We supply linear axes to machine builders, who fit them into CNC gantries and handling machines. We want an enclosed linear slide actuator, sold without motor, sensors or guarding.

1. Usable stroke: 600 mm.
2. Payload: 88 kg, level and centred on the carriage, at 500 mm/s and 3 m/s².
3. Thrust: 694 N continuous, applied anywhere on the load face, from a 400 W servo (1.27 N m at 3,000 rpm, three times that at peak).
4. It takes two servo sizes on the same unit:
   - 60 mm flange: pilot 50, four M5 on a 70 mm circle, shaft 14 x 30.
   - 80 mm flange, 750 W: pilot 70, four M6 on a 90 mm circle, shaft 19 x 35 or 19 x 40.
5. Repeatability: 0.03 mm.
6. Size: at most 1,050 long, 190 wide and 120 mm high, without the servo.
7. Mass: at most 20 kg, so that one fitter can lift it into place.
8. Customers fix it from below with the slot-8 T-nuts that they stock for 40 mm profile, and want it back in the same place on two 6 mm pins. They add limit and home sensors at the sides with M3 nuts, anywhere along the stroke.
9. Indoor use, without coolant. Chips falling from above must not land on the guides or the drive.
10. If the servo loses power at full speed with full payload, the carriage must run into its end stop without damage.
11. Every grease point must be reachable with the payload in place.
12. Volume: 1,000 a year. Works cost: at most €650.

# The design

Positions are in millimetres: x across from the middle, y from the motor face, z from the underside.

**1. The servo fixes the lead**

500 mm/s at 3,000 rpm is 10 mm per turn. A 10 mm screw gives 2π × 1.27 / 0.010 = 798 N, or 694 N at 87% efficiency.
- A 5 mm lead needs 6,000 rpm.
- A 20 mm lead halves the thrust to 347 N.
- A belt on a 32 mm pulley needs 694 × 0.016 = 11 N m, so a reducer of about 9:1. That adds cost, and its backlash counts against 0.03 mm.

Acceleration: payload and carriage weigh about 90 kg. Screw, coupling and rotor, at about 1 × 10⁻⁴ kg m², act like another 39 kg. 129 × 3 = 390 N, plus some 30 N of drag, is within 694 N.

The screw is 16 mm in diameter. Its free length reaches about 700 mm, for which I estimate a safe speed of 2,700 to 4,000 rpm, depending on how stiffly the nut holds it. It is rolled, not ground, because of the cost aim. The nut is ordered with selected balls, for 0.01 mm of axial play at most.

**2. Four small guide blocks**

Thrust at a rib's top acts 52 above the screw and 80 to its side: 36 N m of pitch and 56 N m of yaw. Blocks 84 apart along the travel turn these into about 215 N and 330 N each. The payload adds 216 N. Together that is under 0.8 kN, against a rating of 7.8 kN. One block per rail would have to take both moments within its own 40 mm of steel.

Size 15 is therefore ample. Size 20 blocks of the same low form are 42 wide instead of 34. With the same room between the two rows they would widen the carriage from 172 to 188, for strength that is not needed.

**3. The carriage comes out at the sides**

A slot along the top would lie over the screw and need a sealing strip with its guides and wear parts. Instead a fixed cover spans the middle, and the carriage reaches round it with two ribs, which stand 10 above it. Payload plates bolt across the ribs, so the carriage needs no top plate.

The slots stay open, which the cost aim favours and falling chips allow. Seen from above, 6 mm remains between the cover's skirt and the wall's lip. Chips can drop there onto the deck, outside the blocks.

**4. One extrusion is the frame**

The base carries rails, bearing block, end plates, T-slots and sensor slots. Milled from solid, its 900 x 170 x 61 envelope is 25 kg of aluminium for a piece of about 8 kg. The same section in steel would add some 15 kg and break the mass limit. At 1,000 a year an extrusion die pays.

A profile is not straight enough for rails, so soles, rail seats and floor carry 1.5 mm of stock. Each rail lies against a milled shoulder 3 high.

**5. Thrust goes into the floor, not the motor plate**

A matched angular contact pair, 12 x 28 x 8 each, sits in a block on the channel floor. With the pair in the motor plate, changing that plate would disturb the screw. Here the plate carries only the servo and the cover's near end.

A lock nut at 12 N m clamps the inner rings between ground spacers with 12 / (0.2 × 0.012) = 5 kN, above the peak thrust of 2.1 kN.

The far bearing slides in its plate. Over 30 K the aluminium base grows about 0.3 mm more than the steel screw, and the bearing has 1 mm of free seat at each side.

**6. The nut finds its own place**

Rails and screw both dictate where the nut runs. Its 28 mm body therefore has a 28.5 mm bore in the housing and can settle in height. The housing can shift 0.25 to each side under the carriage. Two dowels in cross slots still carry the thrust. After chamfers 4.3 mm of each bears: 2,100 / (2 × 4 × 4.3) = 61 MPa on the slot walls.

**7. Two servos, one plate**

The 80 mm servo sits on the outer face, the 60 mm servo in a pocket 4 deep. The pocket is turned by 10 degrees: square to the plate, its corners would cut into the larger servo's threads. The jaw coupling stays on the screw. Its motor hub is bored 14 or 19 to order.

**8. Running into the ends**

Coasting at 500 mm/s, the payload and carriage bring 11 J and the turning parts 5 J. With the 750 W servo's heavier rotor I estimate 20 J. Two polyurethane bumpers at each end are chosen for 20 J at 35% squash and 8 kN.
- Near end: the blow acts 50 above the bearing block's foot, so 400 N m. A 46 mm foot keeps the pull to 5 kN on each rear M6, against 7 kN of preload.
- Far end: the blow pulls about 10 kN on each upper M8 of the end plate. Their tightening torque is not set yet, and must clamp each with more than that.
- Both ends: the turning parts stop through the screw. They bring 9 of the 20 J, so about 9/20 × 8 = 3.6 kN on nut, dowels and bearing pair. The lock nut's 5 kN still holds, and the dowels press the slot walls with 105 MPa, where 6063-T6 yields at 160 MPa or more; the bearings are to be tested.
- The near bumpers enter an 18 mm recess in the carriage, which saves that much length.

There are 11.5 mm of overtravel at each end. At peak torque the 400 W servo stops the payload in about 8 mm.

**9. Grease and cables**

Angled nipples on the blocks look out through the side slots. The nut is greased through a 16 mm hole in the end plate, with the carriage at that end. No cable runs inside; servo and sensor cables are the customer's and stay outside.

**Making**

- Base, cover, carriage: 6063-T6, extruded, sawn, machined, anodised. The base's soles are milled first and locate all other cuts. The carriage's load face is milled first, then all its seats in one set-up.
- Motor plate, end plate, bearing block, nut housing: 6061-T6, milled and anodised, since these shapes do not repay casting dies at this volume.
- Bearing cap and spacers: free-cutting steel, turned and blackened; spacer faces ground parallel.
- Bought: rails and blocks, screw and nut, bearings, lock nut, coupling, bumpers, nipples, fasteners.

**Assembly**

1. Press the dowels into the base. Screw each rail down against its shoulder and slide the blocks on, with their nipples fitted.
2. On the bench, fit the bearing pair, cap and bumpers to their block. Build housing, block, lock nut, coupling and far bearing onto the screw.
3. Lower this group into the channel and screw it down.
4. Fit the carriage and draw the housing screws up lightly.
5. Fit the end plate. Run the carriage to the motor end, then tighten the nut's flange and the housing, both to 6 N m.
6. Fit the motor plate, grease, and run the full stroke.
7. Push the cover onto its two pins and fit its two screws.

**Check against the brief**

1. Stroke: met, 600 of 623 mm between bumpers.
2. Payload and acceleration: met by calculation, about 420 N needed of 694. Speed: to be tested, for whirling of the screw. If it whirls at 3,000 rpm, it must give way to a thicker one, with a nut, housing and carriage tunnel to suit.
3. Thrust: to be tested; 694 N needs 87% efficiency with all drag included.
4. Servos: met, with the motor hub bored for the servo; a change of size needs another hub. The larger servo's drive must be limited to 3.8 N m.
5. Repeatability: to be tested; the nut's play is 0.01 mm at most.
6. Size: met, 930 x 172 x 105.
7. Mass: met, about 16 kg by estimate.
8. Mounting: met, with hammer, drop-in and slide-in nuts. Plates that closed both ends of the T-slots would keep slide-in nuts out, so the motor plate, which takes no blow from the bumpers, is open at both slots, 22 wide and up to z = 12.7. The larger servo's flange starts at 13 and leaves the openings free. Pins: met, by two 6 mm holes 700 apart, if the builder flattens one pin to allow for heat. Sensors: met, by a slot for M3 nuts along all 900 mm of each side, which they enter through the end plate.
9. Chips: met for chips falling straight down. Those beside the rails must be cleaned out.
10. Run into the stop: to be tested. The 750 W servo uses all of the 20 J and puts about 3.6 kN on the bearing pair.
11. Greasing: met, at all five points.
12. Cost: not costed; quotes and machining times must be summed against €650 before release. The rolled screw, extrusions and open slots serve it.

Trade-offs that I accept:
- The bumpers do not cover a servo that drives on into them at full speed and peak torque; the builder's limit sensors must stop it first.
- The coupling is clamped from above, so cover and payload plate come off to change a servo.
- The carriage stops 18 mm from the end plate, which is a finger trap that the builder must guard.
- The screw runs back under load, so an upright axis needs a braked servo.

design.py (build123d, millimetres) builds the pieces and their assembly, and ends with product, the parts list, where each made piece names the folder of its shop programs. Its other words: bodies: what moves as one, the first standing still; joins: how the copies of a body hold; joints: a tree, each at 0 in the pose drawn; flexible: thin and springy; stops: copies that meet at the end of a range; couples: gears, screws, belts and cables; order: each copy with the way it comes from, and how far; show: about six seconds of the product at work; part_of: the larger machine; carries: the load of its use; yearly: how many are made in a year; spec: the ratings, loads, sizes and flows of such a product; turn: leaves its place by turning; tools: tool points with their payload; unit: two parts of one bought reducer or screw. Part 1 of 2:

FILE: design.py
"""Semi-enclosed ball screw linear module, 170 wide, 600 stroke; sold without motor and sensors.

x runs across, y along the travel from the motor face, z up from the underside.
The side slots are open and the ribs pass close to the plates: guarding is the machine builder's.
"""
import math

from build123d import *


# Body outline, shared by base, plates and cover; half widths are _X, heights _Z
WIDTH, HEIGHT, LENGTH = 170, 95, 930
PLATE = 15
BASE_LENGTH = LENGTH - 2 * PLATE
SIDE_X = WIDTH / 2
FOOT_X, FOOT_Z = 81, 11
KNEE_Z = 56
SHOULDER_X, SHOULDER_Z, SHOULDER_R = 70, 90, 3
CROWN_X = 42
AXIS_Z = 53
LEAD_IN = 0.5  # chamfer at the mouth of bores and on shaft ends
EDGE = 0.3  # broken edges, and the mouths of dowel holes
SKIM = 0.5  # stock on sawn ends, and on the milled faces of the carriage
BASE_STOCK = 1.5  # on the base's soles, seats and floor: it takes up the bow and twist of a profile to EN 12020-2
PLATE_RELIEF = 0.5  # the plates end above the underside, so that the module stands on its base alone

# Metric screws: pitch, clearance hole, counterbore, and ISO 4762 head and key; the inner ones go in with medium threadlocker
PITCH = {3: 0.5, 4: 0.7, 5: 0.8, 6: 1, 8: 1.25, 12: 1}
CLEAR = {4: 4.5, 5: 5.5, 6: 6.6, 8: 9}
SINK = {4: 8, 5: 10, 6: 11, 8: 14}
HEAD = {4: 7, 5: 8.5, 6: 10, 8: 13}
KEY = {4: 3, 5: 4, 6: 5, 8: 6}
DOWEL, DOWEL_LENGTH = 4, 12
DOWEL_TIGHT, DOWEL_SLIP = 3.97, 4.03  # reamed for the m6 pin: pressed in 0.02 to 0.04 tight, and locating with as much play
DOWEL_DRILL, DOWEL_RUN_OUT = 3.8, 1
DOWEL_IN, DOWEL_ROOM = 7, 6  # depth of the hole that it is pressed into, and of the one that it locates

# Base extrusion
WALL = 3.5
WALL_Z, WALL_KNEE_Z, WALL_TOP_X, WALL_LIP_X = 61, 55.5, 82, 77.5
BAND_Z, BAND_DEPTH = 14, 0.8  # shallow band under the sensor slot
SENSOR_Z, SENSOR_MOUTH = 38, 3.2
SENSOR_LIP, SENSOR_WIDTH, SENSOR_DEPTH = 2.3, 5.8, 5.2  # T-slot for ISO 4032 M3 nuts
TEE_X, TEE_MOUTH, TEE_LIP, TEE_WIDTH, TEE_DEPTH = 40, 8.2, 4.5, 20, 12.2  # slot 8 of the 40 profile, for hammer, drop-in and slide-in nuts
DATUM_HOLE, DATUM_X, DATUM_PITCH = 6, 57.5, 700  # two H7 holes underneath, in line with the rails, to pin it to the machine
SOLE_X, SOLE_RELIEF = 25, 1.5  # it stands on two milled soles, with a relief between them
BASE_FIXTURE_HOLES = (36, 500)  # in that relief, for the screws that hold it while the soles are milled
CHANNEL_X, FLOOR_Z, DECK_Z = 30, 25, 37
PAD_X, PAD_THICK = 14, 10  # thick part of the floor, which takes threads
SEAT_Z, SEAT_X = 39, 62.5  # rail seat and its outer edge
FENCE, FENCE_Z = 3, 42  # shoulder that the rail lies against
PORTS = [(69, 8.5), (51, 27)]  # screw ports for the plates
PORT_M, PORT_SLIT, PORT_WALL, PORT_THREAD = 8, 3.4, 4, 22
PORT_SINK = 8.5  # depth of the plates' counterbores
PLATE_DOWEL = (DATUM_X, 6)  # two at each end put the servo's pilots and the floating bearing on the screw's axis
PROFILE_R = 0.6  # corner radius of the dies
CHAMBER_R = 1.5

# Cover extrusion
REBATE, COVER_SEAM = 12, 0.5  # it lies in a rebate of the end plate, with a seam at each end
COVER_Y, COVER_LENGTH = PLATE + COVER_SEAM, BASE_LENGTH + REBATE - 2 * COVER_SEAM
COVER_WALL, EAVE_WALL, SKIRT_WALL = 3, 2, 2.5
GROOVE_X, GROOVE_DEPTH = 41, 1.2
LAND_X, LAND_DROP = 46.5, 0.6
EAVE_X, EAVE_Z = 69, 89.5
SKIRT_X, SKIRT_Z = 71.5, 77
ROOF_Z = HEIGHT - COVER_WALL
PIN_AT = (57, 86.5)  # two pins in the motor plate hold the cover's near end by its ports
PIN_PORT, PIN_SLIT, PIN_BOSS, PIN_NECK = 3.6, 1.8, 8, 4.4
PIN_HOLE, PIN_DEPTH = 4.2, 8
COVER_SCREW_X, COVER_M, COVER_THREAD = 30, 4, 9

# Motor plate: 80 mm servo flange outside, 60 mm servo flange in a turned pocket
BIG_PILOT, BIG_CIRCLE, BIG_M = 70, 90, 6
SMALL_PILOT, SMALL_CIRCLE, SMALL_M = 50, 70, 5
POCKET, POCKET_R, POCKET_TURN, POCKET_DEPTH = 61, 2.5, 10, 4
PILOT_DEPTH = 8
MOTOR_BORE = 35
NUT_GATE, NUT_GATE_Z, NUT_GATE_R = TEE_WIDTH + 2, TEE_DEPTH + 0.5, 3  # openings at the T-slots, which end below the 80 mm servo's flange

# End plate
LEDGE_Z, LEDGE_R = 74, 4.5
COVER_GAP = 0.5  # between the plate and the cover's slopes
NOTCH = 10  # room for the cover's ports
FLOAT_DEPTH, CLIP_ROOM, CLIP_DEPTH = 10, 20, 13
SENSOR_GATE, SENSOR_GATE_HEIGHT = 4, 8  # a window in line with each sensor slot, through which its nuts go in
GREASE_HOLE = 16  # a grease gun reaches the nut through it, with the carriage at this end and cover and payload on

# Size 15 profile rails of the low form, with two blocks each
RAIL_X, RAIL_Y, RAIL_LENGTH = 54, 115, 790  # the blocks stay on them with the bumpers squashed
RAIL_WIDTH, RAIL_HEIGHT, RAIL_WAIST = 15, 12.5, 11
FENCE_X = RAIL_X - RAIL_WIDTH / 2
RAIL_FIRST, RAIL_PITCH, RAIL_HOLES = 20, 60, 13
RAIL_M, RAIL_SINK, RAIL_SINK_DEPTH = 4, 7.5, 5.3
RAIL_THREAD = 12  # through to the screw port
GUIDE_HEIGHT, GUIDE_GAP, GUIDE_WIDTH = 24, 4.5, 34
GUIDE_LENGTH, GUIDE_STEEL = 57, 40
GUIDE_HOLES, GUIDE_M, GUIDE_THREAD = 26, 4, 6
GUIDE_Y = 42  # from the carriage's middle
GUIDE_NIPPLE_Z = 18.5

# Carriage
CARRIAGE_Y = 496
CARRIAGE_LENGTH, CARRIAGE_WIDTH = 160, 172
RIB, RIB_Z, RIB_BREAK = 12, 105, 0.8
RIB_X = (CARRIAGE_WIDTH - RIB) / 2
LOAD_M, LOAD_PITCH, LOAD_THREAD, LOAD_MOUTH = 6, 42.5, 12, 8
TABLE_Z = SEAT_Z + GUIDE_HEIGHT  # underside, on the blocks
BRIDGE_Z = 75
RELIEF_X, RELIEF_RUN, RELIEF_Z = 74, 2.5, 65.5  # step that clears the base's wall
HUMP_X, HUMP_FOOT_X, HUMP_Z = 46, 55, 87
TUNNEL_X, TUNNEL_SEAT_X, TUNNEL_Z = 28, 27, 74  # room for the nut; its seat is milled clear of the walls
LIP_Z = 60  # lips beside the blocks; the one at +x is their datum
TABLE_GRIP = 7.5  # metal under the heads of the carriage's screws
FIXTURE_HOLE, FIXTURE_HOLES = 5.5, (65, 84)  # through the lips, for the screws that hold it while its load face is milled
GREASE_SLOT = 20  # way for a grease gun from the far end, under the payload
RECESS_WIDTH, RECESS_DEPTH, RECESS_R = 120, 18, 11  # in its motor end, under the cover: room for the bumpers

# Ball screw 16 x 10 and its nut, ordered with the flange toward the far end and the grease port on a flat
SCREW_D, LEAD = 16, 10
SCREW_Y, SCREW_THREAD = 114, 802  # shoulder at the fixed end, and length from shoulder to shoulder
JOURNAL, JOURNAL_LENGTH, JOURNAL_THREAD = 12, 39, 14
STUB, STUB_LENGTH = 10, 20
TAIL, TAIL_LENGTH = 10, 11
NUT_D, NUT_LENGTH = 28, 57
NUT_PLAY = 0.01  # along the screw, at most: the nut is ordered with its balls selected to the screw
FLANGE_D, FLANGE_THICK, FLANGE_FLATS = 48, 10, 40
FLANGE_CIRCLE, FLANGE_ANGLES, FLANGE_M, FLANGE_THREAD = 38, (0, 45, 135, 180, 225, 315), 5, 12

# Nut housing, about the screw's axis
HOUSING_WIDTH, HOUSING_LENGTH, HOUSING_BELOW, HOUSING_CORNER = 52, 40, 20, 8
HOUSING_TOP = TUNNEL_Z - AXIS_Z
HOUSING_BORE = NUT_D + 0.5  # as much room as the flange's screws have: the nut settles to the screw's height before they are tightened
HOUSING_FLOAT = 0.6  # its dowels take the thrust in cross slots of the carriage, which let it settle sideways on the screw
HOUSING_HOLES, HOUSING_M, HOUSING_THREAD = (42, 24), 5, 11

# Fixed support: a matched 7001 pair, back to back; floating support: one 6000
# The pair's faces are ground so that its rings, clamped flush by cap and lock nut, have a light preload and no end play
BEARING_WIDTH, FIXED_OD, FLOAT_OD = 8, 28, 26
SPACER_D, SPACER_BORE, SPACER_LENGTH = 16, 12.1, 7.5
BLOCK_WIDTH, BLOCK_LENGTH, FOOT_LENGTH = 58, 25, 46  # the foot runs on under the carriage as a heel, against a blow on the bumpers
BLOCK_BELOW, BLOCK_TOP, HEEL_TOP, BLOCK_CORNER = AXIS_Z - FLOOR_Z, 34, -3, 1.5  # about the screw's axis
WING_X, WING_ROOT, WING_R = 50, -7, 8.5  # two wings carry the bumpers; they flare out at 45 degrees
BLOCK_Y = SCREW_Y - BLOCK_LENGTH
BLOCK_SEAT, BLOCK_LIP = BLOCK_LENGTH - SPACER_LENGTH, 23
BLOCK_HOLES, BLOCK_M, BLOCK_DOWEL_X = (45, 30), 6, 17.5  # tightened to 8 N m, which clamps with 7 kN each
BED, BED_R = (59, 56), 4.5  # milled bed in the channel's floor
CAP_D, CAP_THICK, CAP_BORE, CAP_PILOT = 46, 4.5, 17, 27.9
CAP_GAP = 0.8  # the cap bears on the outer rings, not on the block, though a matched pair may be 0.5 narrow
CAP_SPIGOT = BLOCK_SEAT - 2 * BEARING_WIDTH + CAP_GAP
CAP_CIRCLE, CAP_M, CAP_THREAD = 36, 4, 10  # tightened to 1.5 N m, which clamps with 8 kN
LOCK_FLATS, LOCK_D, LOCK_LENGTH, LOCK_M = 19, 23, 8, 3  # tightened to 12 N m, which clamps with 5 kN
SET_LENGTH, SET_TIP, SET_OUT, SET_IN = 5, 1.4, 0.7, 0.8
CLIP_THICK, CLIP_GROOVE, CLIP_SLOT, CLIP_BACK, CLIP_LUG = 1, 9.6, 1.1, 1.8, 3.3  # DIN 471 10 x 1

# Jaw coupling of size 40, whose hubs are made for bores up to 20
# It stays on the screw: the servo's shaft enters it through the plate, and is clamped from above with the cover off
COUPLING_D, HUB_LENGTH, JAW_SPACE = 40, 19.5, 16
MOTOR_SHAFT = 14  # 14 x 30 on a 60 mm servo; the same hub bored 19 takes the 19 x 35 or 19 x 40 of an 80 mm servo
JAW_BORE, JAW_LENGTH, SPIDER_THICK = 20, 14, 12
CLAMP_M, CLAMP_AT, CLAMP_SEAT, CLAMP_SLIT = 5, 14.5, 5, 1.5

# Polyurethane bumpers, a pair at each end
# A pair takes 20 J, the payload and the servo's rotor coasting in at 500 mm/s, at 35% squash and 8 kN, and the peak thrust at 13%
BUMPER_D, BUMPER_LENGTH, BUMPER_PLATE = 20, 20, 2
BUMPER_M, BUMPER_STUD, BUMPER_THREAD = 6, 10, 11
BUMPER_SEAT = 20.5  # spot face, as deep as the steel plate
BUMPER_AT = (38, 75)
BUMPER_BLOW = 8000  # N on a pair

# Grease nipples
NUT_NIPPLE_M, NUT_NIPPLE_THREAD = 6, 5.5
ELBOW, ELBOW_HEIGHT, ELBOW_REACH = 9, 12.5, 14.3  # DIN 71412 C
GUIDE_NIPPLE_M, GUIDE_NIPPLE_THREAD = 4, 4
GUIDE_NIPPLE_SHANK, GUIDE_NIPPLE_BEND, GUIDE_NIPPLE_RISE = 12, 45, 29  # each clears the carriage's end and looks up and out through the side slot

BUMPER_REACH = BUMPER_LENGTH - BUMPER_PLATE
NEAREST = SCREW_Y + BUMPER_REACH - RECESS_DEPTH + CARRIAGE_LENGTH / 2  # the carriage's middle at each pair of bumpers
FARTHEST = LENGTH - PLATE - BUMPER_REACH - CARRIAGE_LENGTH / 2
STROKE = 600  # leaves 11.5 at each end; tripped by the builder's limit sensor, a 400 W servo stops the payload in 8

UP = (Align.CENTER, Align.CENTER, Align.MIN)
DOWN = (Align.CENTER, Align.CENTER, Align.MAX)


def pair(*points):
    """Each point and its mirror image across the middle."""
    return [(side * p[0], *p[1:]) for p in points for side in (-1, 1)]


def both_halves(half):
    """A whole outline from its +x half."""
    return [*half, *[(-x, z) for x, z in reversed(half)]]


def on_circle(d, angles, height=0):
    return [(d / 2 * math.cos(math.radians(a)), height + d / 2 * math.sin(math.radians(a))) for a in angles]


def grid(across, along, middle=0):
    return pair((across / 2, middle - along / 2), (across / 2, middle + along / 2))


def front(y, points):
    """Places (x, z) on a face that looks toward the motor."""
    return [Location((x, y, z), (90, 0, 0)) for x, z in points]


def back(y, points):
    """Places (x, z) on a face that looks away from the motor."""
    return [Location((x, y, z), (-90, 0, 0)) for x, z in points]


def top(z, points):
    return [Location((x, y, z)) for x, y in points]


def under(z, points):
    return [Location((x, y, z), (180, 0, 0)) for x, y in points]


def tap_drill(m):
    return round(m - PITCH[m] + 0.01, 1)


def drill_depth(m, thread):
    """A blind hole is drilled three pitches deeper than its thread."""
    return round(thread + 3 * PITCH[m], 1)


def tapped(m, thread, blind=True, lead_in=EDGE):
    """The room of a tapped hole below z = 0: thread, countersink and the tap drill's run-out."""
    with BuildPart() as room:
        Cylinder(m / 2, thread, align=DOWN)
        Cone(m / 2, m / 2 + lead_in, lead_in, align=DOWN)
        if blind:
            Cylinder(tap_drill(m) / 2, drill_depth(m, thread), align=DOWN)
    return room.part


def plain(d, depth, lead_in=0):
    """The room of a plain hole below z = 0, with a chamfered mouth."""
    with BuildPart() as room:
        Cylinder(d / 2, depth, align=DOWN)
        if lead_in:
            Cone(d / 2, d / 2 + lead_in, lead_in, align=DOWN)
    return room.part


def dowel_hole(d, depth):
    """The room of a blind reamed hole below z = 0, with its drill's run-out."""
    with BuildPart() as room:
        add(plain(d, depth, EDGE))
        Cylinder(DOWEL_DRILL / 2, depth + DOWEL_RUN_OUT, align=DOWN)
    return room.part


def counterbored(m, sink, through):
    """The room of a sunk socket screw below z = 0."""
    with BuildPart() as room:
        add(plain(SINK[m], sink, EDGE))
        Cylinder(CLEAR[m] / 2, through, align=DOWN)
    return room.part


def corners(sketch, *points):
    """The sketch's corners at these points and at their mirror images."""
    return [v for v in sketch.vertices() if any(math.hypot(abs(v.X) - x, v.Y - y) < 0.01 for x, y in points)]


QUARTERS = (45, 135, 225, 315)
PORT_PLACES = pair(*PORTS)
BIG_PLACES = on_circle(BIG_CIRCLE, QUARTERS, AXIS_Z)
SMALL_PLACES = on_circle(SMALL_CIRCLE, [a + POCKET_TURN for a in QUARTERS], AXIS_Z)
RAIL_PLACES = pair(*[(RAIL_X, RAIL_Y - PLATE + RAIL_FIRST + k * RAIL_PITCH) for k in range(RAIL_HOLES)])  # on the base
BED_Y = BLOCK_Y - PLATE + FOOT_LENGTH / 2  # on the base
BASE_FIXTURE_PLACES = grid(*BASE_FIXTURE_HOLES, BASE_LENGTH / 2)
DATUM_PLACES = [(DATUM_X, (BASE_LENGTH + way * DATUM_PITCH) / 2) for way in (-1, 1)]  # on the base
GATE_PLACES = pair((SIDE_X - (SENSOR_LIP + SENSOR_DEPTH) / 2, SENSOR_Z))
GUIDE_PLACES = grid(2 * RAIL_X, 2 * GUIDE_Y)  # on the carriage
GUIDE_SCREW_PLACES = [(x + u, y + v) for x, y in GUIDE_PLACES for u, v in grid(GUIDE_HOLES, GUIDE_HOLES)]
LOAD_PLACES = pair(*[(RIB_X, (k - 1.5) * LOAD_PITCH) for k in range(4)])
HOUSING_DOWEL_X = HOUSING_HOLES[0] / 2
GREASE_Y = (HOUSING_LENGTH + FLANGE_THICK) / 2  # on the carriage
GREASE_Z = AXIS_Z + FLANGE_FLATS / 2 + ELBOW_HEIGHT - ELBOW / 2
FLANGE_PLACES = on_circle(FLANGE_CIRCLE, FLANGE_ANGLES)
CAP_PLACES = on_circle(CAP_CIRCLE, QUARTERS)
BLOCK_BUMPER_PLACES = [(x, z - AXIS_Z) for x, z in pair(BUMPER_AT)]
BLOCK_SCREW_PLACES = grid(*BLOCK_HOLES, FOOT_LENGTH / 2)  # on the block: two through its body, two through its heel


# ---------------------------------------------------------------- made pieces

def base_section():
    """The base as extruded: five chambers, four screw ports, two T-slots below and a sensor slot in each wall."""
    (outer_x, outer_z), (inner_x, inner_z) = PORTS
    boss = tap_drill(PORT_M) / 2 + PORT_WALL
    band_x, sensor_x = SIDE_X - BAND_DEPTH, SIDE_X - SENSOR_DEPTH
    slot_low, slot_high = SENSOR_Z - SENSOR_WIDTH / 2, SENSOR_Z + SENSOR_WIDTH / 2
    tee_in, tee_out, tee_top = TEE_X - TEE_WIDTH / 2, TEE_X + TEE_WIDTH / 2, TEE_DEPTH + WALL
    ceiling, pad_z = DECK_Z - WALL, FLOOR_Z - PAD_THICK
    with BuildSketch() as section:
        Polygon(*both_halves([
            (SOLE_X, SOLE_RELIEF), (SOLE_X, -BASE_STOCK), (TEE_X - TEE_MOUTH / 2, -BASE_STOCK),
            (TEE_X - TEE_MOUTH / 2, TEE_LIP), (tee_in, TEE_LIP), (tee_in, TEE_DEPTH),
            (tee_out, TEE_DEPTH), (tee_out, TEE_LIP), (TEE_X + TEE_MOUTH / 2, TEE_LIP), (TEE_X + TEE_MOUTH / 2, -BASE_STOCK),
            (FOOT_X, -BASE_STOCK), (FOOT_X, 0), (SIDE_X, FOOT_Z), (SIDE_X, BAND_Z), (band_x, BAND_Z + BAND_DEPTH),
            (band_x, SENSOR_Z - SENSOR_MOUTH / 2), (SIDE_X - SENSOR_LIP, SENSOR_Z - SENSOR_MOUTH / 2),
            (SIDE_X - SENSOR_LIP, slot_low), (sensor_x, slot_low), (sensor_x, slot_high), (SIDE_X - SENSOR_LIP, slot_high),
            (SIDE_X - SENSOR_LIP, SENSOR_Z + SENSOR_MOUTH / 2), (SIDE_X, SENSOR_Z + SENSOR_MOUTH / 2),
            (SIDE_X, WALL_KNEE_Z), (WALL_TOP_X, WALL_Z), (WALL_LIP_X, WALL_Z), (WALL_LIP_X, WALL_Z - WALL),
            (SIDE_X - WALL, KNEE_Z - WALL), (SIDE_X - WALL, slot_high + 2 * WALL), (sensor_x - WALL, slot_high + WALL / 2), (sensor_x - WALL, DECK_Z),
            (SEAT_X, DECK_Z), (SEAT_X, SEAT_Z + BASE_STOCK), (FENCE_X + BASE_STOCK, SEAT_Z + BASE_STOCK), (FENCE_X + BASE_STOCK, FENCE_Z),
            (FENCE_X - FENCE, FENCE_Z), (FENCE_X - FENCE, DECK_Z), (CHANNEL_X, DECK_Z), (CHANNEL_X, FLOOR_Z + BASE_STOCK),
        ]), align=None)
        fillet(section.vertices(), PROFILE_R)
        with BuildSketch(mode=Mode.SUBTRACT) as chambers:
            Polygon(*both_halves([(tee_in - WALL, SOLE_RELIEF + WALL), (tee_in - WALL, pad_z), (PAD_X, pad_z), (PAD_X - WALL, FLOOR_Z - WALL)]), align=None)
            Polygon((CHANNEL_X + WALL, tee_top), (tee_out, tee_top), (tee_out, inner_z - boss), (inner_x - boss, inner_z - boss / 2),
                    (inner_x - boss, ceiling), (CHANNEL_X + WALL, ceiling), align=None)
            Polygon((tee_out + WALL, FOOT_Z), (outer_x - boss, FOOT_Z), (outer_x - boss / 2, outer_z + boss),
                    (outer_x + boss / 2, outer_z + boss), (outer_x + boss, FOOT_Z), (band_x - WALL, FOOT_Z), (band_x - WALL, slot_low - 2 * WALL),
                    (sensor_x - 2 * WALL, ceiling), (inner_x + boss, ceiling), (inner_x + boss, inner_z - boss / 2),
                    (tee_out + WALL, inner_z - boss), align=None)
            mirror(about=Plane.YZ)
            fillet(chambers.vertices(), CHAMBER_R)
            with Locations(*PORT_PLACES):
                Circle(tap_drill(PORT_M) / 2)
            with Locations(*pair((outer_x, outer_z + boss / 2 + 1))):  # each port is slit into the outer chamber
                Rectangle(PORT_SLIT, boss)
            with Locations(*pair((inner_x + boss / 2 + 1, inner_z))):
                Rectangle(boss, PORT_SLIT)
    return section.sketch


def make_base():
    with BuildPart() as base:
        with BuildSketch(Plane.XZ):
            add(base_section())
        extrude(amount=-BASE_LENGTH)
        with BuildSketch():  # the soles, which are the mounting face and the datum of all seats
            Rectangle(WIDTH, BASE_LENGTH, align=(Align.CENTER, Align.MIN))
        extrude(amount=-BASE_STOCK, mode=Mode.SUBTRACT)
        with BuildSketch(Plane.XY.offset(SEAT_Z)):  # rail seats and their shoulders
            with Locations(*pair(((FENCE_X + SEAT_X + 1) / 2, BASE_LENGTH / 2))):
                Rectangle(SEAT_X + 1 - FENCE_X, BASE_LENGTH)
        extrude(amount=FENCE_Z - SEAT_Z, mode=Mode.SUBTRACT)
        with BuildSketch(Plane.XY.offset(FLOOR_Z)):  # bed of the bearing block
            with Locations((0, BED_Y)):
                RectangleRounded(*BED, BED_R)
        extrude(amount=2 * BASE_STOCK, mode=Mode.SUBTRACT)
        with Locations(*top(SEAT_Z, RAIL_PLACES)):
            add(tapped(RAIL_M, RAIL_THREAD, blind=False), mode=Mode.SUBTRACT)
        with Locations(*top(FLOOR_Z, grid(*BLOCK_HOLES, BED_Y))):
            add(tapped(BLOCK_M, PAD_THICK + CHAMBER_R, blind=False), mode=Mode.SUBTRACT)
        with Locations(*top(FLOOR_Z, pair((BLOCK_DOWEL_X, BED_Y)))):
            add(plain(DOWEL_TIGHT, PAD_THICK, EDGE), mode=Mode.SUBTRACT)
        with Locations(*front(0, PORT_PLACES), *back(BASE_LENGTH, PORT_PLACES)):
            add(tapped(PORT_M, PORT_THREAD, blind=False), mode=Mode.SUBTRACT)
        with Locations(*front(0, pair(PLATE_DOWEL)), *back(BASE_LENGTH, pair(PLATE_DOWEL))):
            add(plain(DOWEL_TIGHT, DOWEL_IN + DOWEL_RUN_OUT, EDGE), mode=Mode.SUBTRACT)
        with Locations(*under(0, DATUM_PLACES)):
            add(plain(DATUM_HOLE, FOOT_Z + CHAMBER_R, EDGE), mode=Mode.SUBTRACT)
        with Locations(*under(0, BASE_FIXTURE_PLACES)):
            add(plain(FIXTURE_HOLE, FLOOR_Z + BASE_STOCK), mode=Mode.SUBTRACT)
    return base.part


def cover_inside(gap=0):
    """The +x half of the cover's inside, from the skirt's foot to the roof."""
    return [(SKIRT_X - SKIRT_WALL - gap, SKIRT_Z), (EAVE_X - EAVE_WALL - gap, EAVE_Z - EAVE_WALL - gap), (LAND_X - 5 * gap, ROOF_Z)]


def cover_section():
    """Flat middle, a fine groove and a land on each side, sloping eaves, skirts, and two ports underneath."""
    root, land_z = (GROOVE_X + GROOVE_DEPTH, HEIGHT - GROOVE_DEPTH), HEIGHT - LAND_DROP
    foot, bend, roof = cover_inside()
    with BuildSketch() as section:
        Polygon(*both_halves([roof, bend, foot, (SKIRT_X, SKIRT_Z), (EAVE_X, EAVE_Z), (LAND_X, land_z),
                              (root[0] + GROOVE_DEPTH - LAND_DROP, land_z), root, (GROOVE_X, HEIGHT)]), align=None)
        fillet(corners(section, (EAVE_X, EAVE_Z)), SHOULDER_R)
        fillet(corners(section, foot, bend, (SKIRT_X, SKIRT_Z)), PROFILE_R)
        with Locations(*pair(PIN_AT)):
            Circle(PIN_BOSS / 2)
            Rectangle(PIN_BOSS, PIN_NECK, align=(Align.CENTER, Align.MIN))
            Circle(PIN_PORT / 2, mode=Mode.SUBTRACT)
            Rectangle(PIN_SLIT, PIN_BOSS, align=(Align.CENTER, Align.MAX), mode=Mode.SUBTRACT)
    return section.sketch


def make_cover():
    with BuildPart() as cover:
        with BuildSketch(Plane.XZ):
            add(cover_section())
        extrude(amount=-COVER_LENGTH)
        with Locations(*front(0, pair(PIN_AT))):
            add(plain(PIN_HOLE, PIN_DEPTH, EDGE), mode=Mode.SUBTRACT)
        with Locations(*top(HEIGHT, pair((COVER_SCREW_X, BASE_LENGTH + REBATE / 2 - COVER_SEAM)))):
            Hole(CLEAR[COVER_M] / 2)
    return cover.part


def plate_outline():
    with BuildSketch() as outline:
        Polygon(*both_halves([(FOOT_X, PLATE_RELIEF), (SIDE_X, FOOT_Z), (SIDE_X, KNEE_Z), (SHOULDER_X, SHOULDER_Z), (CROWN_X, HEIGHT)]), align=None)
        fillet(corners(outline, (SHOULDER_X, SHOULDER_Z)), SHOULDER_R)
    return outline.sketch


def motor_pocket_outline():
    """The 80 mm servo's pilot, and the square flange of the 60 mm servo, turned to miss the larger one's holes."""
    with BuildSketch() as outline:
        with Locations((0, AXIS_Z)):
            Circle(BIG_PILOT / 2)
            RectangleRounded(POCKET, POCKET, POCKET_R, rotation=POCKET_TURN)
    return outline.sketch


def make_motor_plate():
    centre = [(0, AXIS_Z)]
    with BuildPart() as plate:
        with BuildSketch(Plane.XZ):
            add(plate_outline())
            with Locations(*pair((TEE_X, 0))):  # slide-in nuts enter the T-slots here
                RectangleRounded(NUT_GATE, 2 * NUT_GATE_Z, NUT_GATE_R, mode=Mode.SUBTRACT)
        extrude(amount=-PLATE)
        with BuildSketch(Plane.XZ):
            add(motor_pocket_outline())
        extrude(amount=-POCKET_DEPTH, mode=Mode.SUBTRACT)
        chamfer(plate.faces().sort_by(Axis.Y)[0].edges(), EDGE)
        with Locations(*front(POCKET_DEPTH, centre)):
            add(plain(SMALL_PILOT, PILOT_DEPTH - POCKET_DEPTH, LEAD_IN), mode=Mode.SUBTRACT)
        with Locations(*front(PILOT_DEPTH, centre)):
            add(plain(MOTOR_BORE, PLATE - PILOT_DEPTH, LEAD_IN), mode=Mode.SUBTRACT)
        with Locations(*front(0, BIG_PLACES)):
            add(tapped(BIG_M, PLATE, blind=False), mode=Mode.SUBTRACT)
        with Locations(*front(POCKET_DEPTH, SMALL_PLACES)):
            add(tapped(SMALL_M, PLATE - POCKET_DEPTH, blind=False), mode=Mode.SUBTRACT)
        with Locations(*front(0, PORT_PLACES)):
            add(counterbored(PORT_M, PORT_SINK, PLATE), mode=Mode.SUBTRACT)
        with Locations(*back(PLATE, pair(PLATE_DOWEL))):
            add(dowel_hole(DOWEL_SLIP, DOWEL_ROOM), mode=Mode.SUBTRACT)
        with Locations(*back(PLATE, pair(PIN_AT))):
            add(dowel_hole(DOWEL_TIGHT, DOWEL_IN), mode=Mode.SUBTRACT)
    return plate.part


def rebate_outline():
    """The end plate where the cover lies on it: the body's outline up to a ledge, and above that the cover's inside."""
    ledge_x = SIDE_X - (SIDE_X - SHOULDER_X) * (LEDGE_Z - KNEE_Z) / (SHOULDER_Z - KNEE_Z)
    foot, bend, roof = cover_inside(COVER_GAP)
    with BuildSketch() as outline:
        Polygon(*both_halves([(FOOT_X, PLATE_RELIEF), (SIDE_X, FOOT_Z), (SIDE_X, KNEE_Z), (ledge_x, LEDGE_Z), (foot[0], LEDGE_Z), bend, roof]), align=None)
        fillet(corners(outline, (foot[0], LEDGE_Z)), LEDGE_R)
        with Locations(*pair(PIN_AT)):
            Circle(NOTCH / 2, mode=Mode.SUBTRACT)
            Rectangle(NOTCH, NOTCH, align=(Align.CENTER, Align.MIN), mode=Mode.SUBTRACT)
    return outline.sketch


def make_end_plate():
    with BuildPart() as plate:
        with BuildSketch(Plane.XZ):
            add(rebate_outline())
        extrude(amount=-REBATE)
        with BuildSketch(Plane.XZ.offset(-REBATE)):  # lip that closes the cover's end
            add(plate_outline())
        extrude(amount=REBATE - PLATE)
        chamfer(plate.faces().sort_by(Axis.Y)[-1].edges(), EDGE)
        with Locations(*front(0, [(0, AXIS_Z)])):  # H7 seat in which the floating bearing slides
            add(plain(FLOAT_OD, FLOAT_DEPTH, LEAD_IN), mode=Mode.SUBTRACT)
            add(plain(CLIP_ROOM, CLIP_DEPTH), mode=Mode.SUBTRACT)
        with Locations(*front(0, pair(PLATE_DOWEL))):
            add(dowel_hole(DOWEL_SLIP, DOWEL_ROOM), mode=Mode.SUBTRACT)
        with Locations(*front(0, pair(BUMPER_AT))):
            add(plain(BUMPER_SEAT, BUMPER_PLATE), mode=Mode.SUBTRACT)
        with Locations(*front(BUMPER_PLATE, pair(BUMPER_AT))):
            add(tapped(BUMPER_M, PLATE - BUMPER_PLATE, blind=False), mode=Mode.SUBTRACT)
        with BuildSketch(Plane.XZ):
            with Locations(*GATE_PLACES):
                SlotOverall(SENSOR_GATE_HEIGHT, SENSOR_GATE, rotation=90)
        extrude(amount=-PLATE, mode=Mode.SUBTRACT)
        with Locations(*back(PLATE, [(0, GREASE_Z)])):
            add(plain(GREASE_HOLE, PLATE, LEAD_IN), mode=Mode.SUBTRACT)
        with Locations(*back(PLATE, PORT_PLACES)):  # as on the motor plate
            add(counterbored(PORT_M, PORT_SINK, PLATE), mode=Mode.SUBTRACT)
        with Locations(*top(ROOF_Z, pair((COVER_SCREW_X, REBATE / 2)))):
            add(tapped(COVER_M, COVER_THREAD), mode=Mode.SUBTRACT)
    return plate.part


def carriage_section():
    """The carriage as extruded: a bridge with a tunnel for the nut, and a rib at each side."""
    outside, inside = CARRIAGE_WIDTH / 2, CARRIAGE_WIDTH / 2 - RIB
    lip_x = RAIL_X - GUIDE_WIDTH / 2 + SKIM
    with BuildSketch() as section:
        Polygon(*both_halves([
            (TUNNEL_X, TUNNEL_Z - SKIM), (TUNNEL_X, LIP_Z), (lip_x, LIP_Z), (lip_x, TABLE_Z - SKIM), (RELIEF_X, TABLE_Z - SKIM),
            (RELIEF_X + RELIEF_RUN, RELIEF_Z), (outside, RELIEF_Z), (outside, RIB_Z + SKIM), (inside, RIB_Z + SKIM),
            (inside, BRIDGE_Z), (HUMP_FOOT_X, BRIDGE_Z), (HUMP_X, HUMP_Z),
        ]), align=None)
        fillet(corners(section, (inside, BRIDGE_Z), (HUMP_FOOT_X, BRIDGE_Z), (HUMP_X, HUMP_Z)), CHAMBER_R)
        fillet(corners(section, (TUNNEL_X, LIP_Z), (lip_x, LIP_Z)), SKIM)
        fillet(corners(section, (outside, RELIEF_Z)), PROFILE_R)
    return section.sketch


def carriage_plan():
    """The carriage from above, with the ribs' outer corners broken."""
    with BuildSketch() as plan:
        Rectangle(CARRIAGE_WIDTH, CARRIAGE_LENGTH)
        chamfer(plan.vertices(), RIB_BREAK)
    return plan.sketch


def make_carriage():
    datum_x = RAIL_X - GUIDE_WIDTH / 2
    inner = [(x, y) for x, y in GUIDE_SCREW_PLACES if abs(x) < RAIL_X]
    outer = [(x, y) for x, y in GUIDE_SCREW_PLACES if abs(x) > RAIL_X]
    with BuildPart() as carriage:
        with BuildSketch(Plane.XZ):
            add(carriage_section())
            with Locations((datum_x, TABLE_Z)):  # seat of the datum row of blocks
                Rectangle(SIDE_X, RIB, align=(Align.MIN, Align.MAX), mode=Mode.SUBTRACT)
            with Locations((SKIM - datum_x, TABLE_Z)):  # seat of the row that floats
                Rectangle(SIDE_X, RIB, align=(Align.MAX, Align.MAX), mode=Mode.SUBTRACT)
            with Locations((0, TUNNEL_Z)):  # seat of the nut housing
                Rectangle(2 * TUNNEL_SEAT_X, RIB, align=(Align.CENTER, Align.MAX), mode=Mode.SUBTRACT)
            with Locations((0, RIB_Z)):  # load face
                Rectangle(CARRIAGE_WIDTH, RIB, align=(Align.CENTER, Align.MIN), mode=Mode.SUBTRACT)
        extrude(amount=CARRIAGE_LENGTH / 2, both=True)
        with BuildSketch():
            add(carriage_plan())
            with Locations((0, -CARRIAGE_LENGTH / 2)):
                RectangleRounded(RECESS_WIDTH, 2 * RECESS_DEPTH, RECESS_R, mode=Mode.SUBTRACT)
        extrude(amount=RIB_Z, mode=Mode.INTERSECT)
        chamfer([e for f in carriage.faces().group_by(Axis.Z)[-1] for e in f.edges()], RIB_BREAK)
        with Locations(*top(RIB_Z, LOAD_PLACES)):
            add(tapped(LOAD_M, LOAD_THREAD, blind=False, lead_in=(LOAD_MOUTH - LOAD_M) / 2), mode=Mode.SUBTRACT)
            add(plain(tap_drill(LOAD_M), RIB_Z - RELIEF_Z), mode=Mode.SUBTRACT)  # drilled through: screws in them hold it while its seats are milled
        for height, places in ((HUMP_Z, inner), (BRIDGE_Z, outer)):
            with Locations(*top(height, places)):
                add(counterbored(GUIDE_M, height - TABLE_Z - TABLE_GRIP, height - TABLE_Z), mode=Mode.SUBTRACT)
        with Locations(*top(HUMP_Z, grid(*HOUSING_HOLES))):
            add(counterbored(HOUSING_M, HUMP_Z - TUNNEL_Z - TABLE_GRIP, HUMP_Z - TUNNEL_Z), mode=Mode.SUBTRACT)
        with BuildSketch(Plane.XY.offset(TUNNEL_Z)):  # cross slots for the nut housing's dowels
            with Locations(*pair((HOUSING_DOWEL_X, 0))):
                SlotCenterToCenter(HOUSING_FLOAT, DOWEL_SLIP)
        extrude(amount=DOWEL_ROOM, mode=Mode.SUBTRACT)
        chamfer(carriage.edges(Select.LAST).group_by(Axis.Z)[0], EDGE)
        with Locations(*top(HUMP_Z, grid(*FIXTURE_HOLES))):
            add(plain(FIXTURE_HOLE, HUMP_Z - LIP_Z), mode=Mode.SUBTRACT)
        with BuildSketch(Plane.XY.offset(TUNNEL_Z)):
            SlotCenterPoint((0, CARRIAGE_LENGTH / 2), (0, GREASE_Y), GREASE_SLOT)
        extrude(amount=HUMP_Z - TUNNEL_Z, mode=Mode.SUBTRACT)
    return carriage.part


def housing_outline():
    side = HOUSING_WIDTH / 2
    with BuildSketch() as outline:
        Polygon(*both_halves([(side - HOUSING_CORNER, -HOUSING_BELOW), (side, HOUSING_CORNER - HOUSING_BELOW), (side, HOUSING_TOP)]), align=None)
    return outline.sketch


def make_nut_housing():
    with BuildPart() as housing:
        with BuildSketch(Plane.XZ):
            add(housing_outline())
        extrude(amount=-HOUSING_LENGTH)
        with Locations(*front(0, [(0, 0)])):
            add(plain(HOUSING_BORE, HOUSING_LENGTH, LEAD_IN), mode=Mode.SUBTRACT)
        with Locations(*front(0, FLANGE_PLACES)):
            add(tapped(FLANGE_M, FLANGE_THREAD), mode=Mode.SUBTRACT)
        with Locations(*top(HOUSING_TOP, grid(*HOUSING_HOLES, HOUSING_LENGTH / 2))):
            add(tapped(HOUSING_M, HOUSING_THREAD), mode=Mode.SUBTRACT)
        with Locations(*top(HOUSING_TOP, pair((HOUSING_DOWEL_X, HOUSING_LENGTH / 2)))):
            add(dowel_hole(DOWEL_TIGHT, DOWEL_IN), mode=Mode.SUBTRACT)
    return housing.part


def block_outline():
    side = BLOCK_WIDTH / 2
    with BuildSketch() as outline:
        Polygon(*both_halves([(side, -BLOCK_BELOW), (side, WING_ROOT), (WING_X, WING_ROOT + WING_X - side), (WING_X, BLOCK_TOP)]), align=None)
        chamfer(corners(outline, (side, -BLOCK_BELOW)), BLOCK_CORNER)
        fillet(corners(outline, (side, WING_ROOT)), WING_R)
    return outline.sketch


def make_bearing_block():
    with BuildPart() as block:
        with BuildSketch(Plane.XZ):
            add(block_outline())
        extrude(amount=-FOOT_LENGTH)
        with BuildSketch(Plane.XY.offset(HEEL_TOP)):  # the step that leaves the heel
            with Locations((0, BLOCK_LENGTH)):
                Rectangle(2 * WING_X, FOOT_LENGTH - BLOCK_LENGTH, align=(Align.CENTER, Align.MIN))
        extrude(amount=BLOCK_TOP - HEEL_TOP, mode=Mode.SUBTRACT)
        with Locations(*front(0, [(0, 0)])):  # H7 seat of the 7001 pair
            add(plain(FIXED_OD, BLOCK_SEAT, LEAD_IN), mode=Mode.SUBTRACT)
            add(plain(BLOCK_LIP, FOOT_LENGTH), mode=Mode.SUBTRACT)
        with Locations(*front(0, CAP_PLACES)):
            add(tapped(CAP_M, CAP_THREAD), mode=Mode.SUBTRACT)
        with Locations(*back(BLOCK_LENGTH, BLOCK_BUMPER_PLACES)):
            add(plain(BUMPER_SEAT, BUMPER_PLATE), mode=Mode.SUBTRACT)
        with Locations(*back(BLOCK_LENGTH - BUMPER_PLATE, BLOCK_BUMPER_PLACES)):
            add(tapped(BUMPER_M, BUMPER_THREAD), mode=Mode.SUBTRACT)
        with Locations(*top(BLOCK_TOP, BLOCK_SCREW_PLACES)):
            add(counterbored(BLOCK_M, BLOCK_TOP - HEEL_TOP, BLOCK_TOP + BLOCK_BELOW), mode=Mode.SUBTRACT)
        with Locations(*under(-BLOCK_BELOW, pair((BLOCK_DOWEL_X, FOOT_LENGTH / 2)))):
            add(dowel_hole(DOWEL_SLIP, DOWEL_ROOM), mode=Mode.SUBTRACT)
    return block.part


def make_bearing_cap():
    with BuildPart() as cap:
        Cylinder(CAP_D / 2, CAP_THICK, align=DOWN)
        Cylinder(CAP_PILOT / 2, CAP_SPIGOT, align=UP)
        chamfer(cap.edges().filter_by(GeomType.CIRCLE).filter_by(lambda e: e.radius > CAP_D / 2 - 1 or e.center().Z > 0), EDGE)
        with Locations((0, 0, CAP_SPIGOT)):
            Hole(BLOCK_LIP / 2, CAP_SPIGOT)  # the spigot bears on the outer ring alone
            Hole(CAP_BORE / 2)
        with Locations(*CAP_PLACES):
            Hole(CLEAR[CAP_M] / 2)
    return cap.part


def make_spacer():
    with BuildPart() as spacer:
        Cylinder(SPACER_D / 2, SPACER_LENGTH, align=UP)
        Hole(SPACER_BORE / 2)
        chamfer(spacer.edges().filter_by(GeomType.CIRCLE), EDGE)
    return spacer.part


# ---------------------------------------------------------------- bought pieces

def rail_section(play=0):
    side, waist, h = RAIL_WIDTH / 2 + play, RAIL_WAIST / 2 + play, RAIL_HEIGHT
    with BuildSketch() as section:
        Polygon(*both_halves([(side, -play), (side, 0.4 * h), (waist, 0.55 * h), (waist, 0.65 * h), (side, 0.8 * h),
                              (side, 0.9 * h + play), (side - 0.1 * h, h + play)]), align=None)
    return section.sketch


def make_rail():
    with BuildPart() as rail:
        with BuildSketch(Plane.XZ):
            add(rail_section())
        extrude(amount=-RAIL_LENGTH)
        with Locations(*[(0, RAIL_FIRST + k * RAIL_PITCH, RAIL_HEIGHT) for k in range(RAIL_HOLES)]):
            CounterBoreHole(CLEAR[RAIL_M] / 2, RAIL_SINK / 2, RAIL_SINK_DEPTH)
    return rail.part


def make_guide_block():
    high = GUIDE_HEIGHT - GUIDE_GAP
    with BuildPart() as block:
        with Locations((0, 0, GUIDE_GAP)):
            Box(GUIDE_WIDTH, GUIDE_STEEL, high, align=UP)
            chamfer(block.edges().filter_by(Axis.Y), LEAD_IN)
            Box(GUIDE_WIDTH - 1, GUIDE_LENGTH - 3, high - 1, align=UP)  # end caps, which turn the balls back
            Box(GUIDE_WIDTH - 2, GUIDE_LENGTH, high - 1.5, align=UP)  # end seals
        with BuildSketch(Plane.XZ):
            add(rail_section(0.1))
        extrude(amount=GUIDE_LENGTH / 2, both=True, mode=Mode.SUBTRACT)
        with Locations(*top(GUIDE_HEIGHT, grid(GUIDE_HOLES, GUIDE_HOLES))):
            Hole(GUIDE_M / 2, GUIDE_THREAD)
        with Locations(*back(GUIDE_LENGTH / 2, [(0, GUIDE_NIPPLE_Z)])):
            Hole(GUIDE_NIPPLE_M / 2, GUIDE_NIPPLE_THREAD + 1)
    return block.part


def make_ball_screw():
    with BuildPart() as screw:
        Cylinder(SCREW_D / 2, SCREW_THREAD, align=UP)
        chamfer(screw.edges().filter_by(GeomType.CIRCLE), LEAD_IN)
        Cylinder(JOURNAL / 2, JOURNAL_LENGTH, align=DOWN)
        chamfer(screw.edges().sort_by(Axis.Z)[0], LEAD_IN)
        Cylinder(STUB / 2, JOURNAL_LENGTH + STUB_LENGTH, align=DOWN)
        Cylinder(TAIL / 2, SCREW_THREAD + TAIL_LENGTH, align=UP)  # h6 like the journal: the inner rings are pushed on by hand
        ends = screw.edges().filter_by(GeomType.CIRCLE).sort_by(Axis.Z)
        chamfer([ends[0], ends[-1]], LEAD_IN)
        with BuildSketch(Plane.XY.offset(SCREW_THREAD + BEARING_WIDTH)):  # circlip groove
            Circle(TAIL)
            Circle(CLIP_GROOVE / 2, mode=Mode.SUBTRACT)
        extrude(amount=CLIP_SLOT, mode=Mode.SUBTRACT)
        with BuildSketch(Plane.XY.offset(JOURNAL_THREAD - JOURNAL_LENGTH)):  # run-out of the lock nut's thread
            Circle(JOURNAL)
            Circle(JOURNAL / 2 - 0.7 * PITCH[JOURNAL], mode=Mode.SUBTRACT)
        extrude(amount=1.5 * PITCH[JOURNAL], mode=Mode.SUBTRACT)
    return screw.part


def make_ball_nut():
    with BuildPart() as nut:
        Cylinder(FLANGE_D / 2, FLANGE_THICK, align=DOWN)
        Box(FLANGE_D, FLANGE_FLATS, FLANGE_THICK, align=DOWN, mode=Mode.INTERSECT)
        with Locations(*FLANGE_PLACES):
            Hole(CLEAR[FLANGE_M] / 2)
        Cylinder(NUT_D / 2, NUT_LENGTH - FLANGE_THICK, align=UP)
        chamfer(nut.edges().filter_by(GeomType.CIRCLE).sort_by(Axis.Z)[-1], 0.8)
        Hole(SCREW_D / 2)
        with Locations((0, 0, -FLANGE_THICK), (0, 0, NUT_LENGTH - FLANGE_THICK)):  # seats of the wipers
            Cylinder((SCREW_D + NUT_D) / 4, 2, mode=Mode.SUBTRACT)
        with Locations(*front(-FLANGE_FLATS / 2, [(0, -FLANGE_THICK / 2)])):  # grease port
            add(plain(NUT_NIPPLE_M, NUT_NIPPLE_THREAD + 2), mode=Mode.SUBTRACT)
            add(plain(3, FLANGE_FLATS / 2), mode=Mode.SUBTRACT)
    return nut.part


def inner_ring(bore_d):
    with BuildPart() as ring:
        Cylinder(bore_d / 2 + 2.5, BEARING_WIDTH, align=UP)
        Hole(bore_d / 2)
        chamfer(ring.edges().filter_by(GeomType.CIRCLE).sort_by(SortBy.RADIUS)[:2], EDGE)
    return ring.part


def outer_ring(bore_d, outside):
    """The outer ring with its two shields, which lie below its faces."""
    with BuildPart() as ring:
        Cylinder(outside / 2, BEARING_WIDTH, align=UP)
        chamfer(ring.edges().filter_by(GeomType.CIRCLE), EDGE)
        Hole(bore_d / 2 + 2.55)
        with Locations((0, 0, 0), (0, 0, BEARING_WIDTH)):
            Cylinder(outside / 2 - 2.5, 2 * EDGE, mode=Mode.SUBTRACT)
    return ring.part


def make_fixed_inner_ring():
    return inner_ring(JOURNAL)


def make_fixed_outer_ring():
    return outer_ring(JOURNAL, FIXED_OD)


def make_floating_inner_ring():
    return inner_ring(TAIL)


def make_floating_outer_ring():
    return outer_ring(TAIL, FLOAT_OD)


def make_lock_nut():
    with BuildPart() as nut:
        Cylinder(LOCK_D / 2, LOCK_LENGTH, align=UP)
        chamfer(nut.edges().filter_by(GeomType.CIRCLE), LEAD_IN)
        Box(LOCK_FLATS, LOCK_FLATS, LOCK_LENGTH, rotation=(0, 0, 45), align=UP, mode=Mode.INTERSECT)
        Hole(JOURNAL / 2)
        with Locations(*front(-LOCK_D / 2, [(0, LOCK_LENGTH / 2)])):
            Hole(LOCK_M / 2, LOCK_D / 2)
    return nut.part


def make_set_screw():
    with BuildPart() as screw:
        with Locations((0, 0, SET_OUT)):
            Cylinder(LOCK_M / 2, SET_LENGTH - SET_OUT, align=UP)
            chamfer(screw.edges().filter_by(GeomType.CIRCLE), EDGE)
            Cylinder(SET_TIP / 2, SET_IN, align=UP, mode=Mode.SUBTRACT)
        with BuildSketch(Plane.XY.offset(SET_LENGTH)):
            RegularPolygon(LOCK_M / 4, 6, major_radius=False)
        extrude(amount=-0.6 * LOCK_M, mode=Mode.SUBTRACT)
    return screw.part


def make_brass_pad():
    with BuildPart() as pad:
        Cylinder(SET_TIP / 2, SET_OUT + SET_IN, align=UP)
    return pad.part


def make_circlip():
    inner, gap, lug, eye = CLIP_GROOVE / 2, 2.4, 3, 1.5
    across = (gap + lug) / 2
    with BuildPart() as ring:
        with BuildSketch():
            with Locations((0, 0.2 * CLIP_BACK)):  # off centre: the ring thins toward its lugs
                Circle(inner + 0.8 * CLIP_BACK)
            with Locations(*pair((across, -0.6 * inner))):
                Rectangle(lug, inner + CLIP_LUG, align=(Align.CENTER, Align.MAX))
            Circle(inner + CLIP_LUG, mode=Mode.INTERSECT)
            Circle(inner, mode=Mode.SUBTRACT)
            Rectangle(gap, inner + 2 * CLIP_LUG, align=(Align.CENTER, Align.MAX), mode=Mode.SUBTRACT)
            with Locations(*pair((across, -math.sqrt((inner + CLIP_LUG - eye) ** 2 - across**2)))):
                Circle(eye / 2, mode=Mode.SUBTRACT)
        extrude(amount=CLIP_THICK)
    return ring.part


def sectors(angles):
    """Eighths of the coupling's ring, one about each angle."""
    with BuildSketch() as shape:
        for a in angles:
            Polygon((0, 0), *on_circle(2 * COUPLING_D, (a - 22.5, a + 22.5)), align=None)
        Circle(COUPLING_D / 2, mode=Mode.INTERSECT)
    return shape.sketch


def coupling_hub(shaft):
    """A slit clamping hub below z = 0, with two jaws above."""
    with BuildPart() as hub:
        Cylinder(COUPLING_D / 2, HUB_LENGTH, align=DOWN)
        chamfer(hub.edges().sort_by(Axis.Z)[0], LEAD_IN)
        with BuildSketch():
            add(sectors((90, 270)))
            Circle(JAW_BORE / 2, mode=Mode.SUBTRACT)
        extrude(amount=JAW_LENGTH)
        with Locations(*under(-HUB_LENGTH, [(0, 0)])):
            add(plain(shaft, HUB_LENGTH, EDGE), mode=Mode.SUBTRACT)
        Box(COUPLING_D, CLAMP_SLIT, HUB_LENGTH, align=(Align.MIN, Align.CENTER, Align.MAX), mode=Mode.SUBTRACT)
        with Locations(*front(0, [(CLAMP_AT, -HUB_LENGTH / 2)])):
            Cylinder(CLAMP_M / 2, COUPLING_D / 2, align=DOWN, mode=Mode.SUBTRACT)
            Cylinder(CLEAR[CLAMP_M] / 2, CLAMP_SEAT, align=UP, mode=Mode.SUBTRACT)
        with Locations(*front(-CLAMP_SEAT, [(CLAMP_AT, -HUB_LENGTH / 2)])):
            Cylinder(SINK[CLAMP_M] / 2, COUPLING_D / 2, align=UP, mode=Mode.SUBTRACT)
    return hub.part


def make_screw_hub():
    return coupling_hub(STUB)


def make_motor_hub():
    return coupling_hub(MOTOR_SHAFT)


def make_spider():
    with BuildPart() as spider:
        with BuildSketch():
            add(sectors(QUARTERS))
            Circle(JAW_BORE / 2)
            Circle(STUB / 2, mode=Mode.SUBTRACT)
        extrude(amount=SPIDER_THICK / 2, both=True)
        with Locations(*on_circle((COUPLING_D + JAW_BORE) / 2, QUARTERS)):  # pips that keep the hubs apart
            Cylinder(1.5, JAW_SPACE)
    return spider.part


def make_bumper_stud():
    with BuildPart() as stud:
        Cylinder(BUMPER_M / 2, BUMPER_STUD, align=DOWN)
        chamfer(stud.edges().sort_by(Axis.Z)[0], EDGE)
        Cylinder(BUMPER_D / 2 - 1, BUMPER_PLATE, align=UP)
    return stud.part


def make_bumper():
    with BuildPart() as rubber:
        Cylinder(BUMPER_D / 2, BUMPER_LENGTH, align=UP)
        fillet(rubber.edges().sort_by(Axis.Z)[-1], 1)
        Cylinder(BUMPER_D / 2 - 1, BUMPER_PLATE, align=UP, mode=Mode.SUBTRACT)
    return rubber.part


def cone_head(k, length):
    """The head of a grease nipple on z = 0, k times the size of DIN 71412."""
    tip = [(2.45, 4.7), (3.25, 3.7), (3.25, 2.6), (1.6, 0), (0, 0)]
    with BuildPart() as head:
        with BuildSketch(Plane.XZ):
            Polygon((0, 0), (3 * k, 0), (2.45 * k, 1.4 * k), *[(r * k, length - z * k) for r, z in tip], align=None)
        revolve(axis=Axis.Z)
    return head.part

def make_nut_nipple():
    """An elbow: thread below z = 0, square body above, head toward +y. Its passage ends at the ball that closes it."""
    axis_z, passage = ELBOW_HEIGHT - ELBOW / 2, 1.25
    with BuildPart() as nipple:
        Cylinder(NUT_NIPPLE_M / 2, NUT_NIPPLE_THREAD, align=DOWN)
        chamfer(nipple.edges().sort_by(Axis.Z)[0], EDGE)
        Box(ELBOW, ELBOW, ELBOW_HEIGHT, align=UP)
        with Locations(*back(ELBOW / 2, [(0, axis_z)])):
            add(cone_head(1, ELBOW_REACH - ELBOW / 2))
        with Locations((0, 0, axis_z + 2 * passage)):
            Cylinder(passage + EDGE, ELBOW_HEIGHT + NUT_NIPPLE_THREAD, align=DOWN, mode=Mode.SUBTRACT)
        with Locations(*back(0, [(0, axis_z)])):
            Cylinder(passage, ELBOW_REACH - 1.5, align=UP, mode=Mode.SUBTRACT)
    return nipple.part


def make_guide_nipple():
    """Angled: thread below z = 0, a long hexagon above, head leaning toward +x. Its passage ends at the ball that closes it."""
    flats, knee, head, passage = 5, 2.3, 8.5, 0.7
    bend = Location((0, 0, GUIDE_NIPPLE_SHANK), (0, GUIDE_NIPPLE_BEND, 0))
    with BuildPart() as nipple:
        Cylinder(GUIDE_NIPPLE_M / 2, GUIDE_NIPPLE_THREAD, align=DOWN)
        chamfer(nipple.edges().sort_by(Axis.Z)[0], EDGE)
        with BuildSketch():
            RegularPolygon(flats / 2, 6, major_radius=False)
        extrude(amount=GUIDE_NIPPLE_SHANK - knee)
        Cylinder(knee, GUIDE_NIPPLE_SHANK + knee, align=UP)
        with Locations(bend):
            add(cone_head(GUIDE_NIPPLE_M / NUT_NIPPLE_M, head))
            Cylinder(passage, head - 1, align=UP, mode=Mode.SUBTRACT)
        with Locations((0, 0, GUIDE_NIPPLE_SHANK + passage)):
            Cylinder(passage + EDGE, GUIDE_NIPPLE_SHANK + passage + GUIDE_NIPPLE_THREAD, align=DOWN, mode=Mode.SUBTRACT)
    return nipple.part


def socket_screw(m, length):
    """ISO 4762."""
    with BuildPart() as screw:
        Cylinder(HEAD[m] / 2, m, align=UP)
        chamfer(screw.edges().sort_by(Axis.Z)[-1], m / 10)
        Cylinder(m / 2, length, align=DOWN)
        chamfer(screw.edges().sort_by(Axis.Z)[0], m / 10)
        with BuildSketch(Plane.XY.offset(m)):
            RegularPolygon(KEY[m] / 2, 6, major_radius=False)
        extrude(amount=-0.55 * m, mode=Mode.SUBTRACT)
    return screw.part


SCREWS = {  # thread and length
    "Plate screw": (PORT_M, 25), "Rail screw": (RAIL_M, 14), "Guide screw": (GUIDE_M, 12), "Support screw": (BLOCK_M, 35),
    "Cap screw": (CAP_M, 12), "Flange screw": (FLANGE_M, 20), "Housing screw": (HOUSING_M, 16), "Clamp screw": (CLAMP_M, 16),
}
COVER_SCREW_LENGTH = 10


def make_plate_screw():
    return socket_screw(*SCREWS["Plate screw"])


def make_rail_screw():
    return socket_screw(*SCREWS["Rail screw"])


def make_guide_screw():
    return socket_screw(*SCREWS["Guide screw"])


def make_support_screw():
    return socket_screw(*SCREWS["Support screw"])


def make_cap_screw():
    return socket_screw(*SCREWS["Cap screw"])


def make_flange_screw():
    return socket_screw(*SCREWS["Flange screw"])


def make_housing_screw():
    return socket_screw(*SCREWS["Housing screw"])


def make_clamp_screw():
    return socket_screw(*SCREWS["Clamp screw"])


def make_cover_screw():
    """ISO 7380 M4."""
    rim, high = 3.8, 2.2
    with BuildPart() as screw:
        with BuildSketch(Plane.XZ):
            with BuildLine():
                Polyline((rim / 2, high), (0, high), (0, 0), (rim, 0), (rim, EDGE))
                RadiusArc((rim, EDGE), (rim / 2, high), -rim)
            make_face()
        revolve(axis=Axis.Z)
        Cylinder(COVER_M / 2, COVER_SCREW_LENGTH, align=DOWN)
        chamfer(screw.edges().sort_by(Axis.Z)[0], COVER_M / 10)
        with BuildSketch(Plane.XY.offset(high)):
            RegularPolygon(1.25, 6, major_radius=False)
        extrude(amount=-1.4, mode=Mode.SUBTRACT)
    return screw.part


def make_dowel():
    """ISO 2338 m6."""
    with BuildPart() as dowel:
        Cylinder(DOWEL / 2, DOWEL_LENGTH, align=UP)
        chamfer(dowel.edges().filter_by(GeomType.CIRCLE), DOWEL / 10)
    return dowel.part


# ---------------------------------------------------------------- assembly

def on_axis(y, turn=0):
    """On the screw's axis, the piece's z pointing away from the motor."""
    return Location((0, y, AXIS_Z), (-90, 0, turn))


def moved(points, u=0, v=0):
    return [(x + u, y + v) for x, y in points]


END_Y = LENGTH - PLATE
NUT_Y = CARRIAGE_Y + HOUSING_LENGTH / 2
PAIR_Y = SCREW_Y - SPACER_LENGTH - 2 * BEARING_WIDTH
LOCK_Y = PAIR_Y - SPACER_LENGTH - LOCK_LENGTH
TAIL_Y = SCREW_Y + SCREW_THREAD
STUB_Y = SCREW_Y - JOURNAL_LENGTH - STUB_LENGTH
SCREW_HUB = on_axis(STUB_Y) * Rot(180, 0, 0)
MOTOR_HUB = on_axis(STUB_Y - JAW_SPACE, 90)
CLAMP = front(-CLAMP_SEAT, [(CLAMP_AT, -HUB_LENGTH / 2)])[0]
SET_PLACE = Location((0, LOCK_Y + LOCK_LENGTH / 2, AXIS_Z + JOURNAL / 2))
BUMPERS = [*back(SCREW_Y - BUMPER_PLATE, pair(BUMPER_AT)), *front(END_Y + BUMPER_PLATE, pair(BUMPER_AT))]
GUIDES = [Location((x, CARRIAGE_Y + y, SEAT_Z), (0, 0, 0 if y > 0 else 180)) for x, y in GUIDE_PLACES]  # nipples outward
GUIDE_NIPPLE_SEAT = back(GUIDE_LENGTH / 2, [(0, GUIDE_NIPPLE_Z)])[0]
GUIDE_NIPPLES = [p * GUIDE_NIPPLE_SEAT * Rot(0, 0, -GUIDE_NIPPLE_RISE if x * y > 0 else 180 + GUIDE_NIPPLE_RISE) for p, (x, y) in zip(GUIDES, GUIDE_PLACES)]

if __name__ == "__main__":
    dowel, rail, guide, spacer = make_dowel(), make_rail(), make_guide_block(), make_spacer()
    plate_screw, rail_screw, guide_screw = make_plate_screw(), make_rail_screw(), make_guide_screw()
    assembly = Compound(children=[
        Location((0, PLATE, 0)) * make_base(),  # Base-1
        Location((0, 0, 0)) * make_motor_plate(),  # Motor plate-1
        Location((0, END_Y, 0)) * make_end_plate(),  # End plate-1
        Location((0, COVER_Y, 0)) * make_cover(),  # Cover-1
        *[p * plate_screw for p in front(PORT_SINK, PORT_PLACES) + back(LENGTH - PORT_SINK, PORT_PLACES)],  # Plate screw
        *[p * make_cover_screw() for p in top(HEIGHT, pair((COVER_SCREW_X, END_Y + REBATE / 2)))],  # Cover screw
        *[p * dowel for p in front(PLATE + DOWEL_IN, pair(PLATE_DOWEL)) + back(END_Y - DOWEL_IN, pair(PLATE_DOWEL))],  # Plate dowel
        *[p * dowel for p in back(PLATE - DOWEL_IN, pair(PIN_AT))],  # Cover pin
        *[p * rail for p in top(SEAT_Z, pair((RAIL_X, RAIL_Y)))],  # Rail
        *[p * rail_screw for p in top(SEAT_Z + RAIL_HEIGHT - RAIL_SINK_DEPTH, moved(RAIL_PLACES, v=PLATE))],  # Rail screw
        Location((0, BLOCK_Y, AXIS_Z)) * make_bearing_block(),  # Bearing block-1
        *[p * dowel for p in top(FLOOR_Z - DOWEL_IN, pair((BLOCK_DOWEL_X, PLATE + BED_Y)))],  # Support dowel
        *[p * make_support_screw() for p in top(AXIS_Z + HEEL_TOP, grid(*BLOCK_HOLES, PLATE + BED_Y))],  # Support screw
        on_axis(BLOCK_Y - CAP_GAP) * make_bearing_cap(),  # Bearing cap-1
        *[p * make_cap_screw() for p in front(BLOCK_Y - CAP_GAP - CAP_THICK, moved(CAP_PLACES, v=AXIS_Z))],  # Cap screw
        *[on_axis(y) * make_fixed_outer_ring() for y in (PAIR_Y, PAIR_Y + BEARING_WIDTH)],  # Fixed outer ring
        *[on_axis(y) * make_fixed_inner_ring() for y in (PAIR_Y, PAIR_Y + BEARING_WIDTH)],  # Fixed inner ring
        on_axis(TAIL_Y) * make_floating_outer_ring(),  # Floating outer ring-1
        on_axis(TAIL_Y) * make_floating_inner_ring(),  # Floating inner ring-1
        on_axis(TAIL_Y + BEARING_WIDTH) * make_circlip(),  # Circlip-1
        *[p * make_bumper_stud() for p in BUMPERS],  # Bumper stud
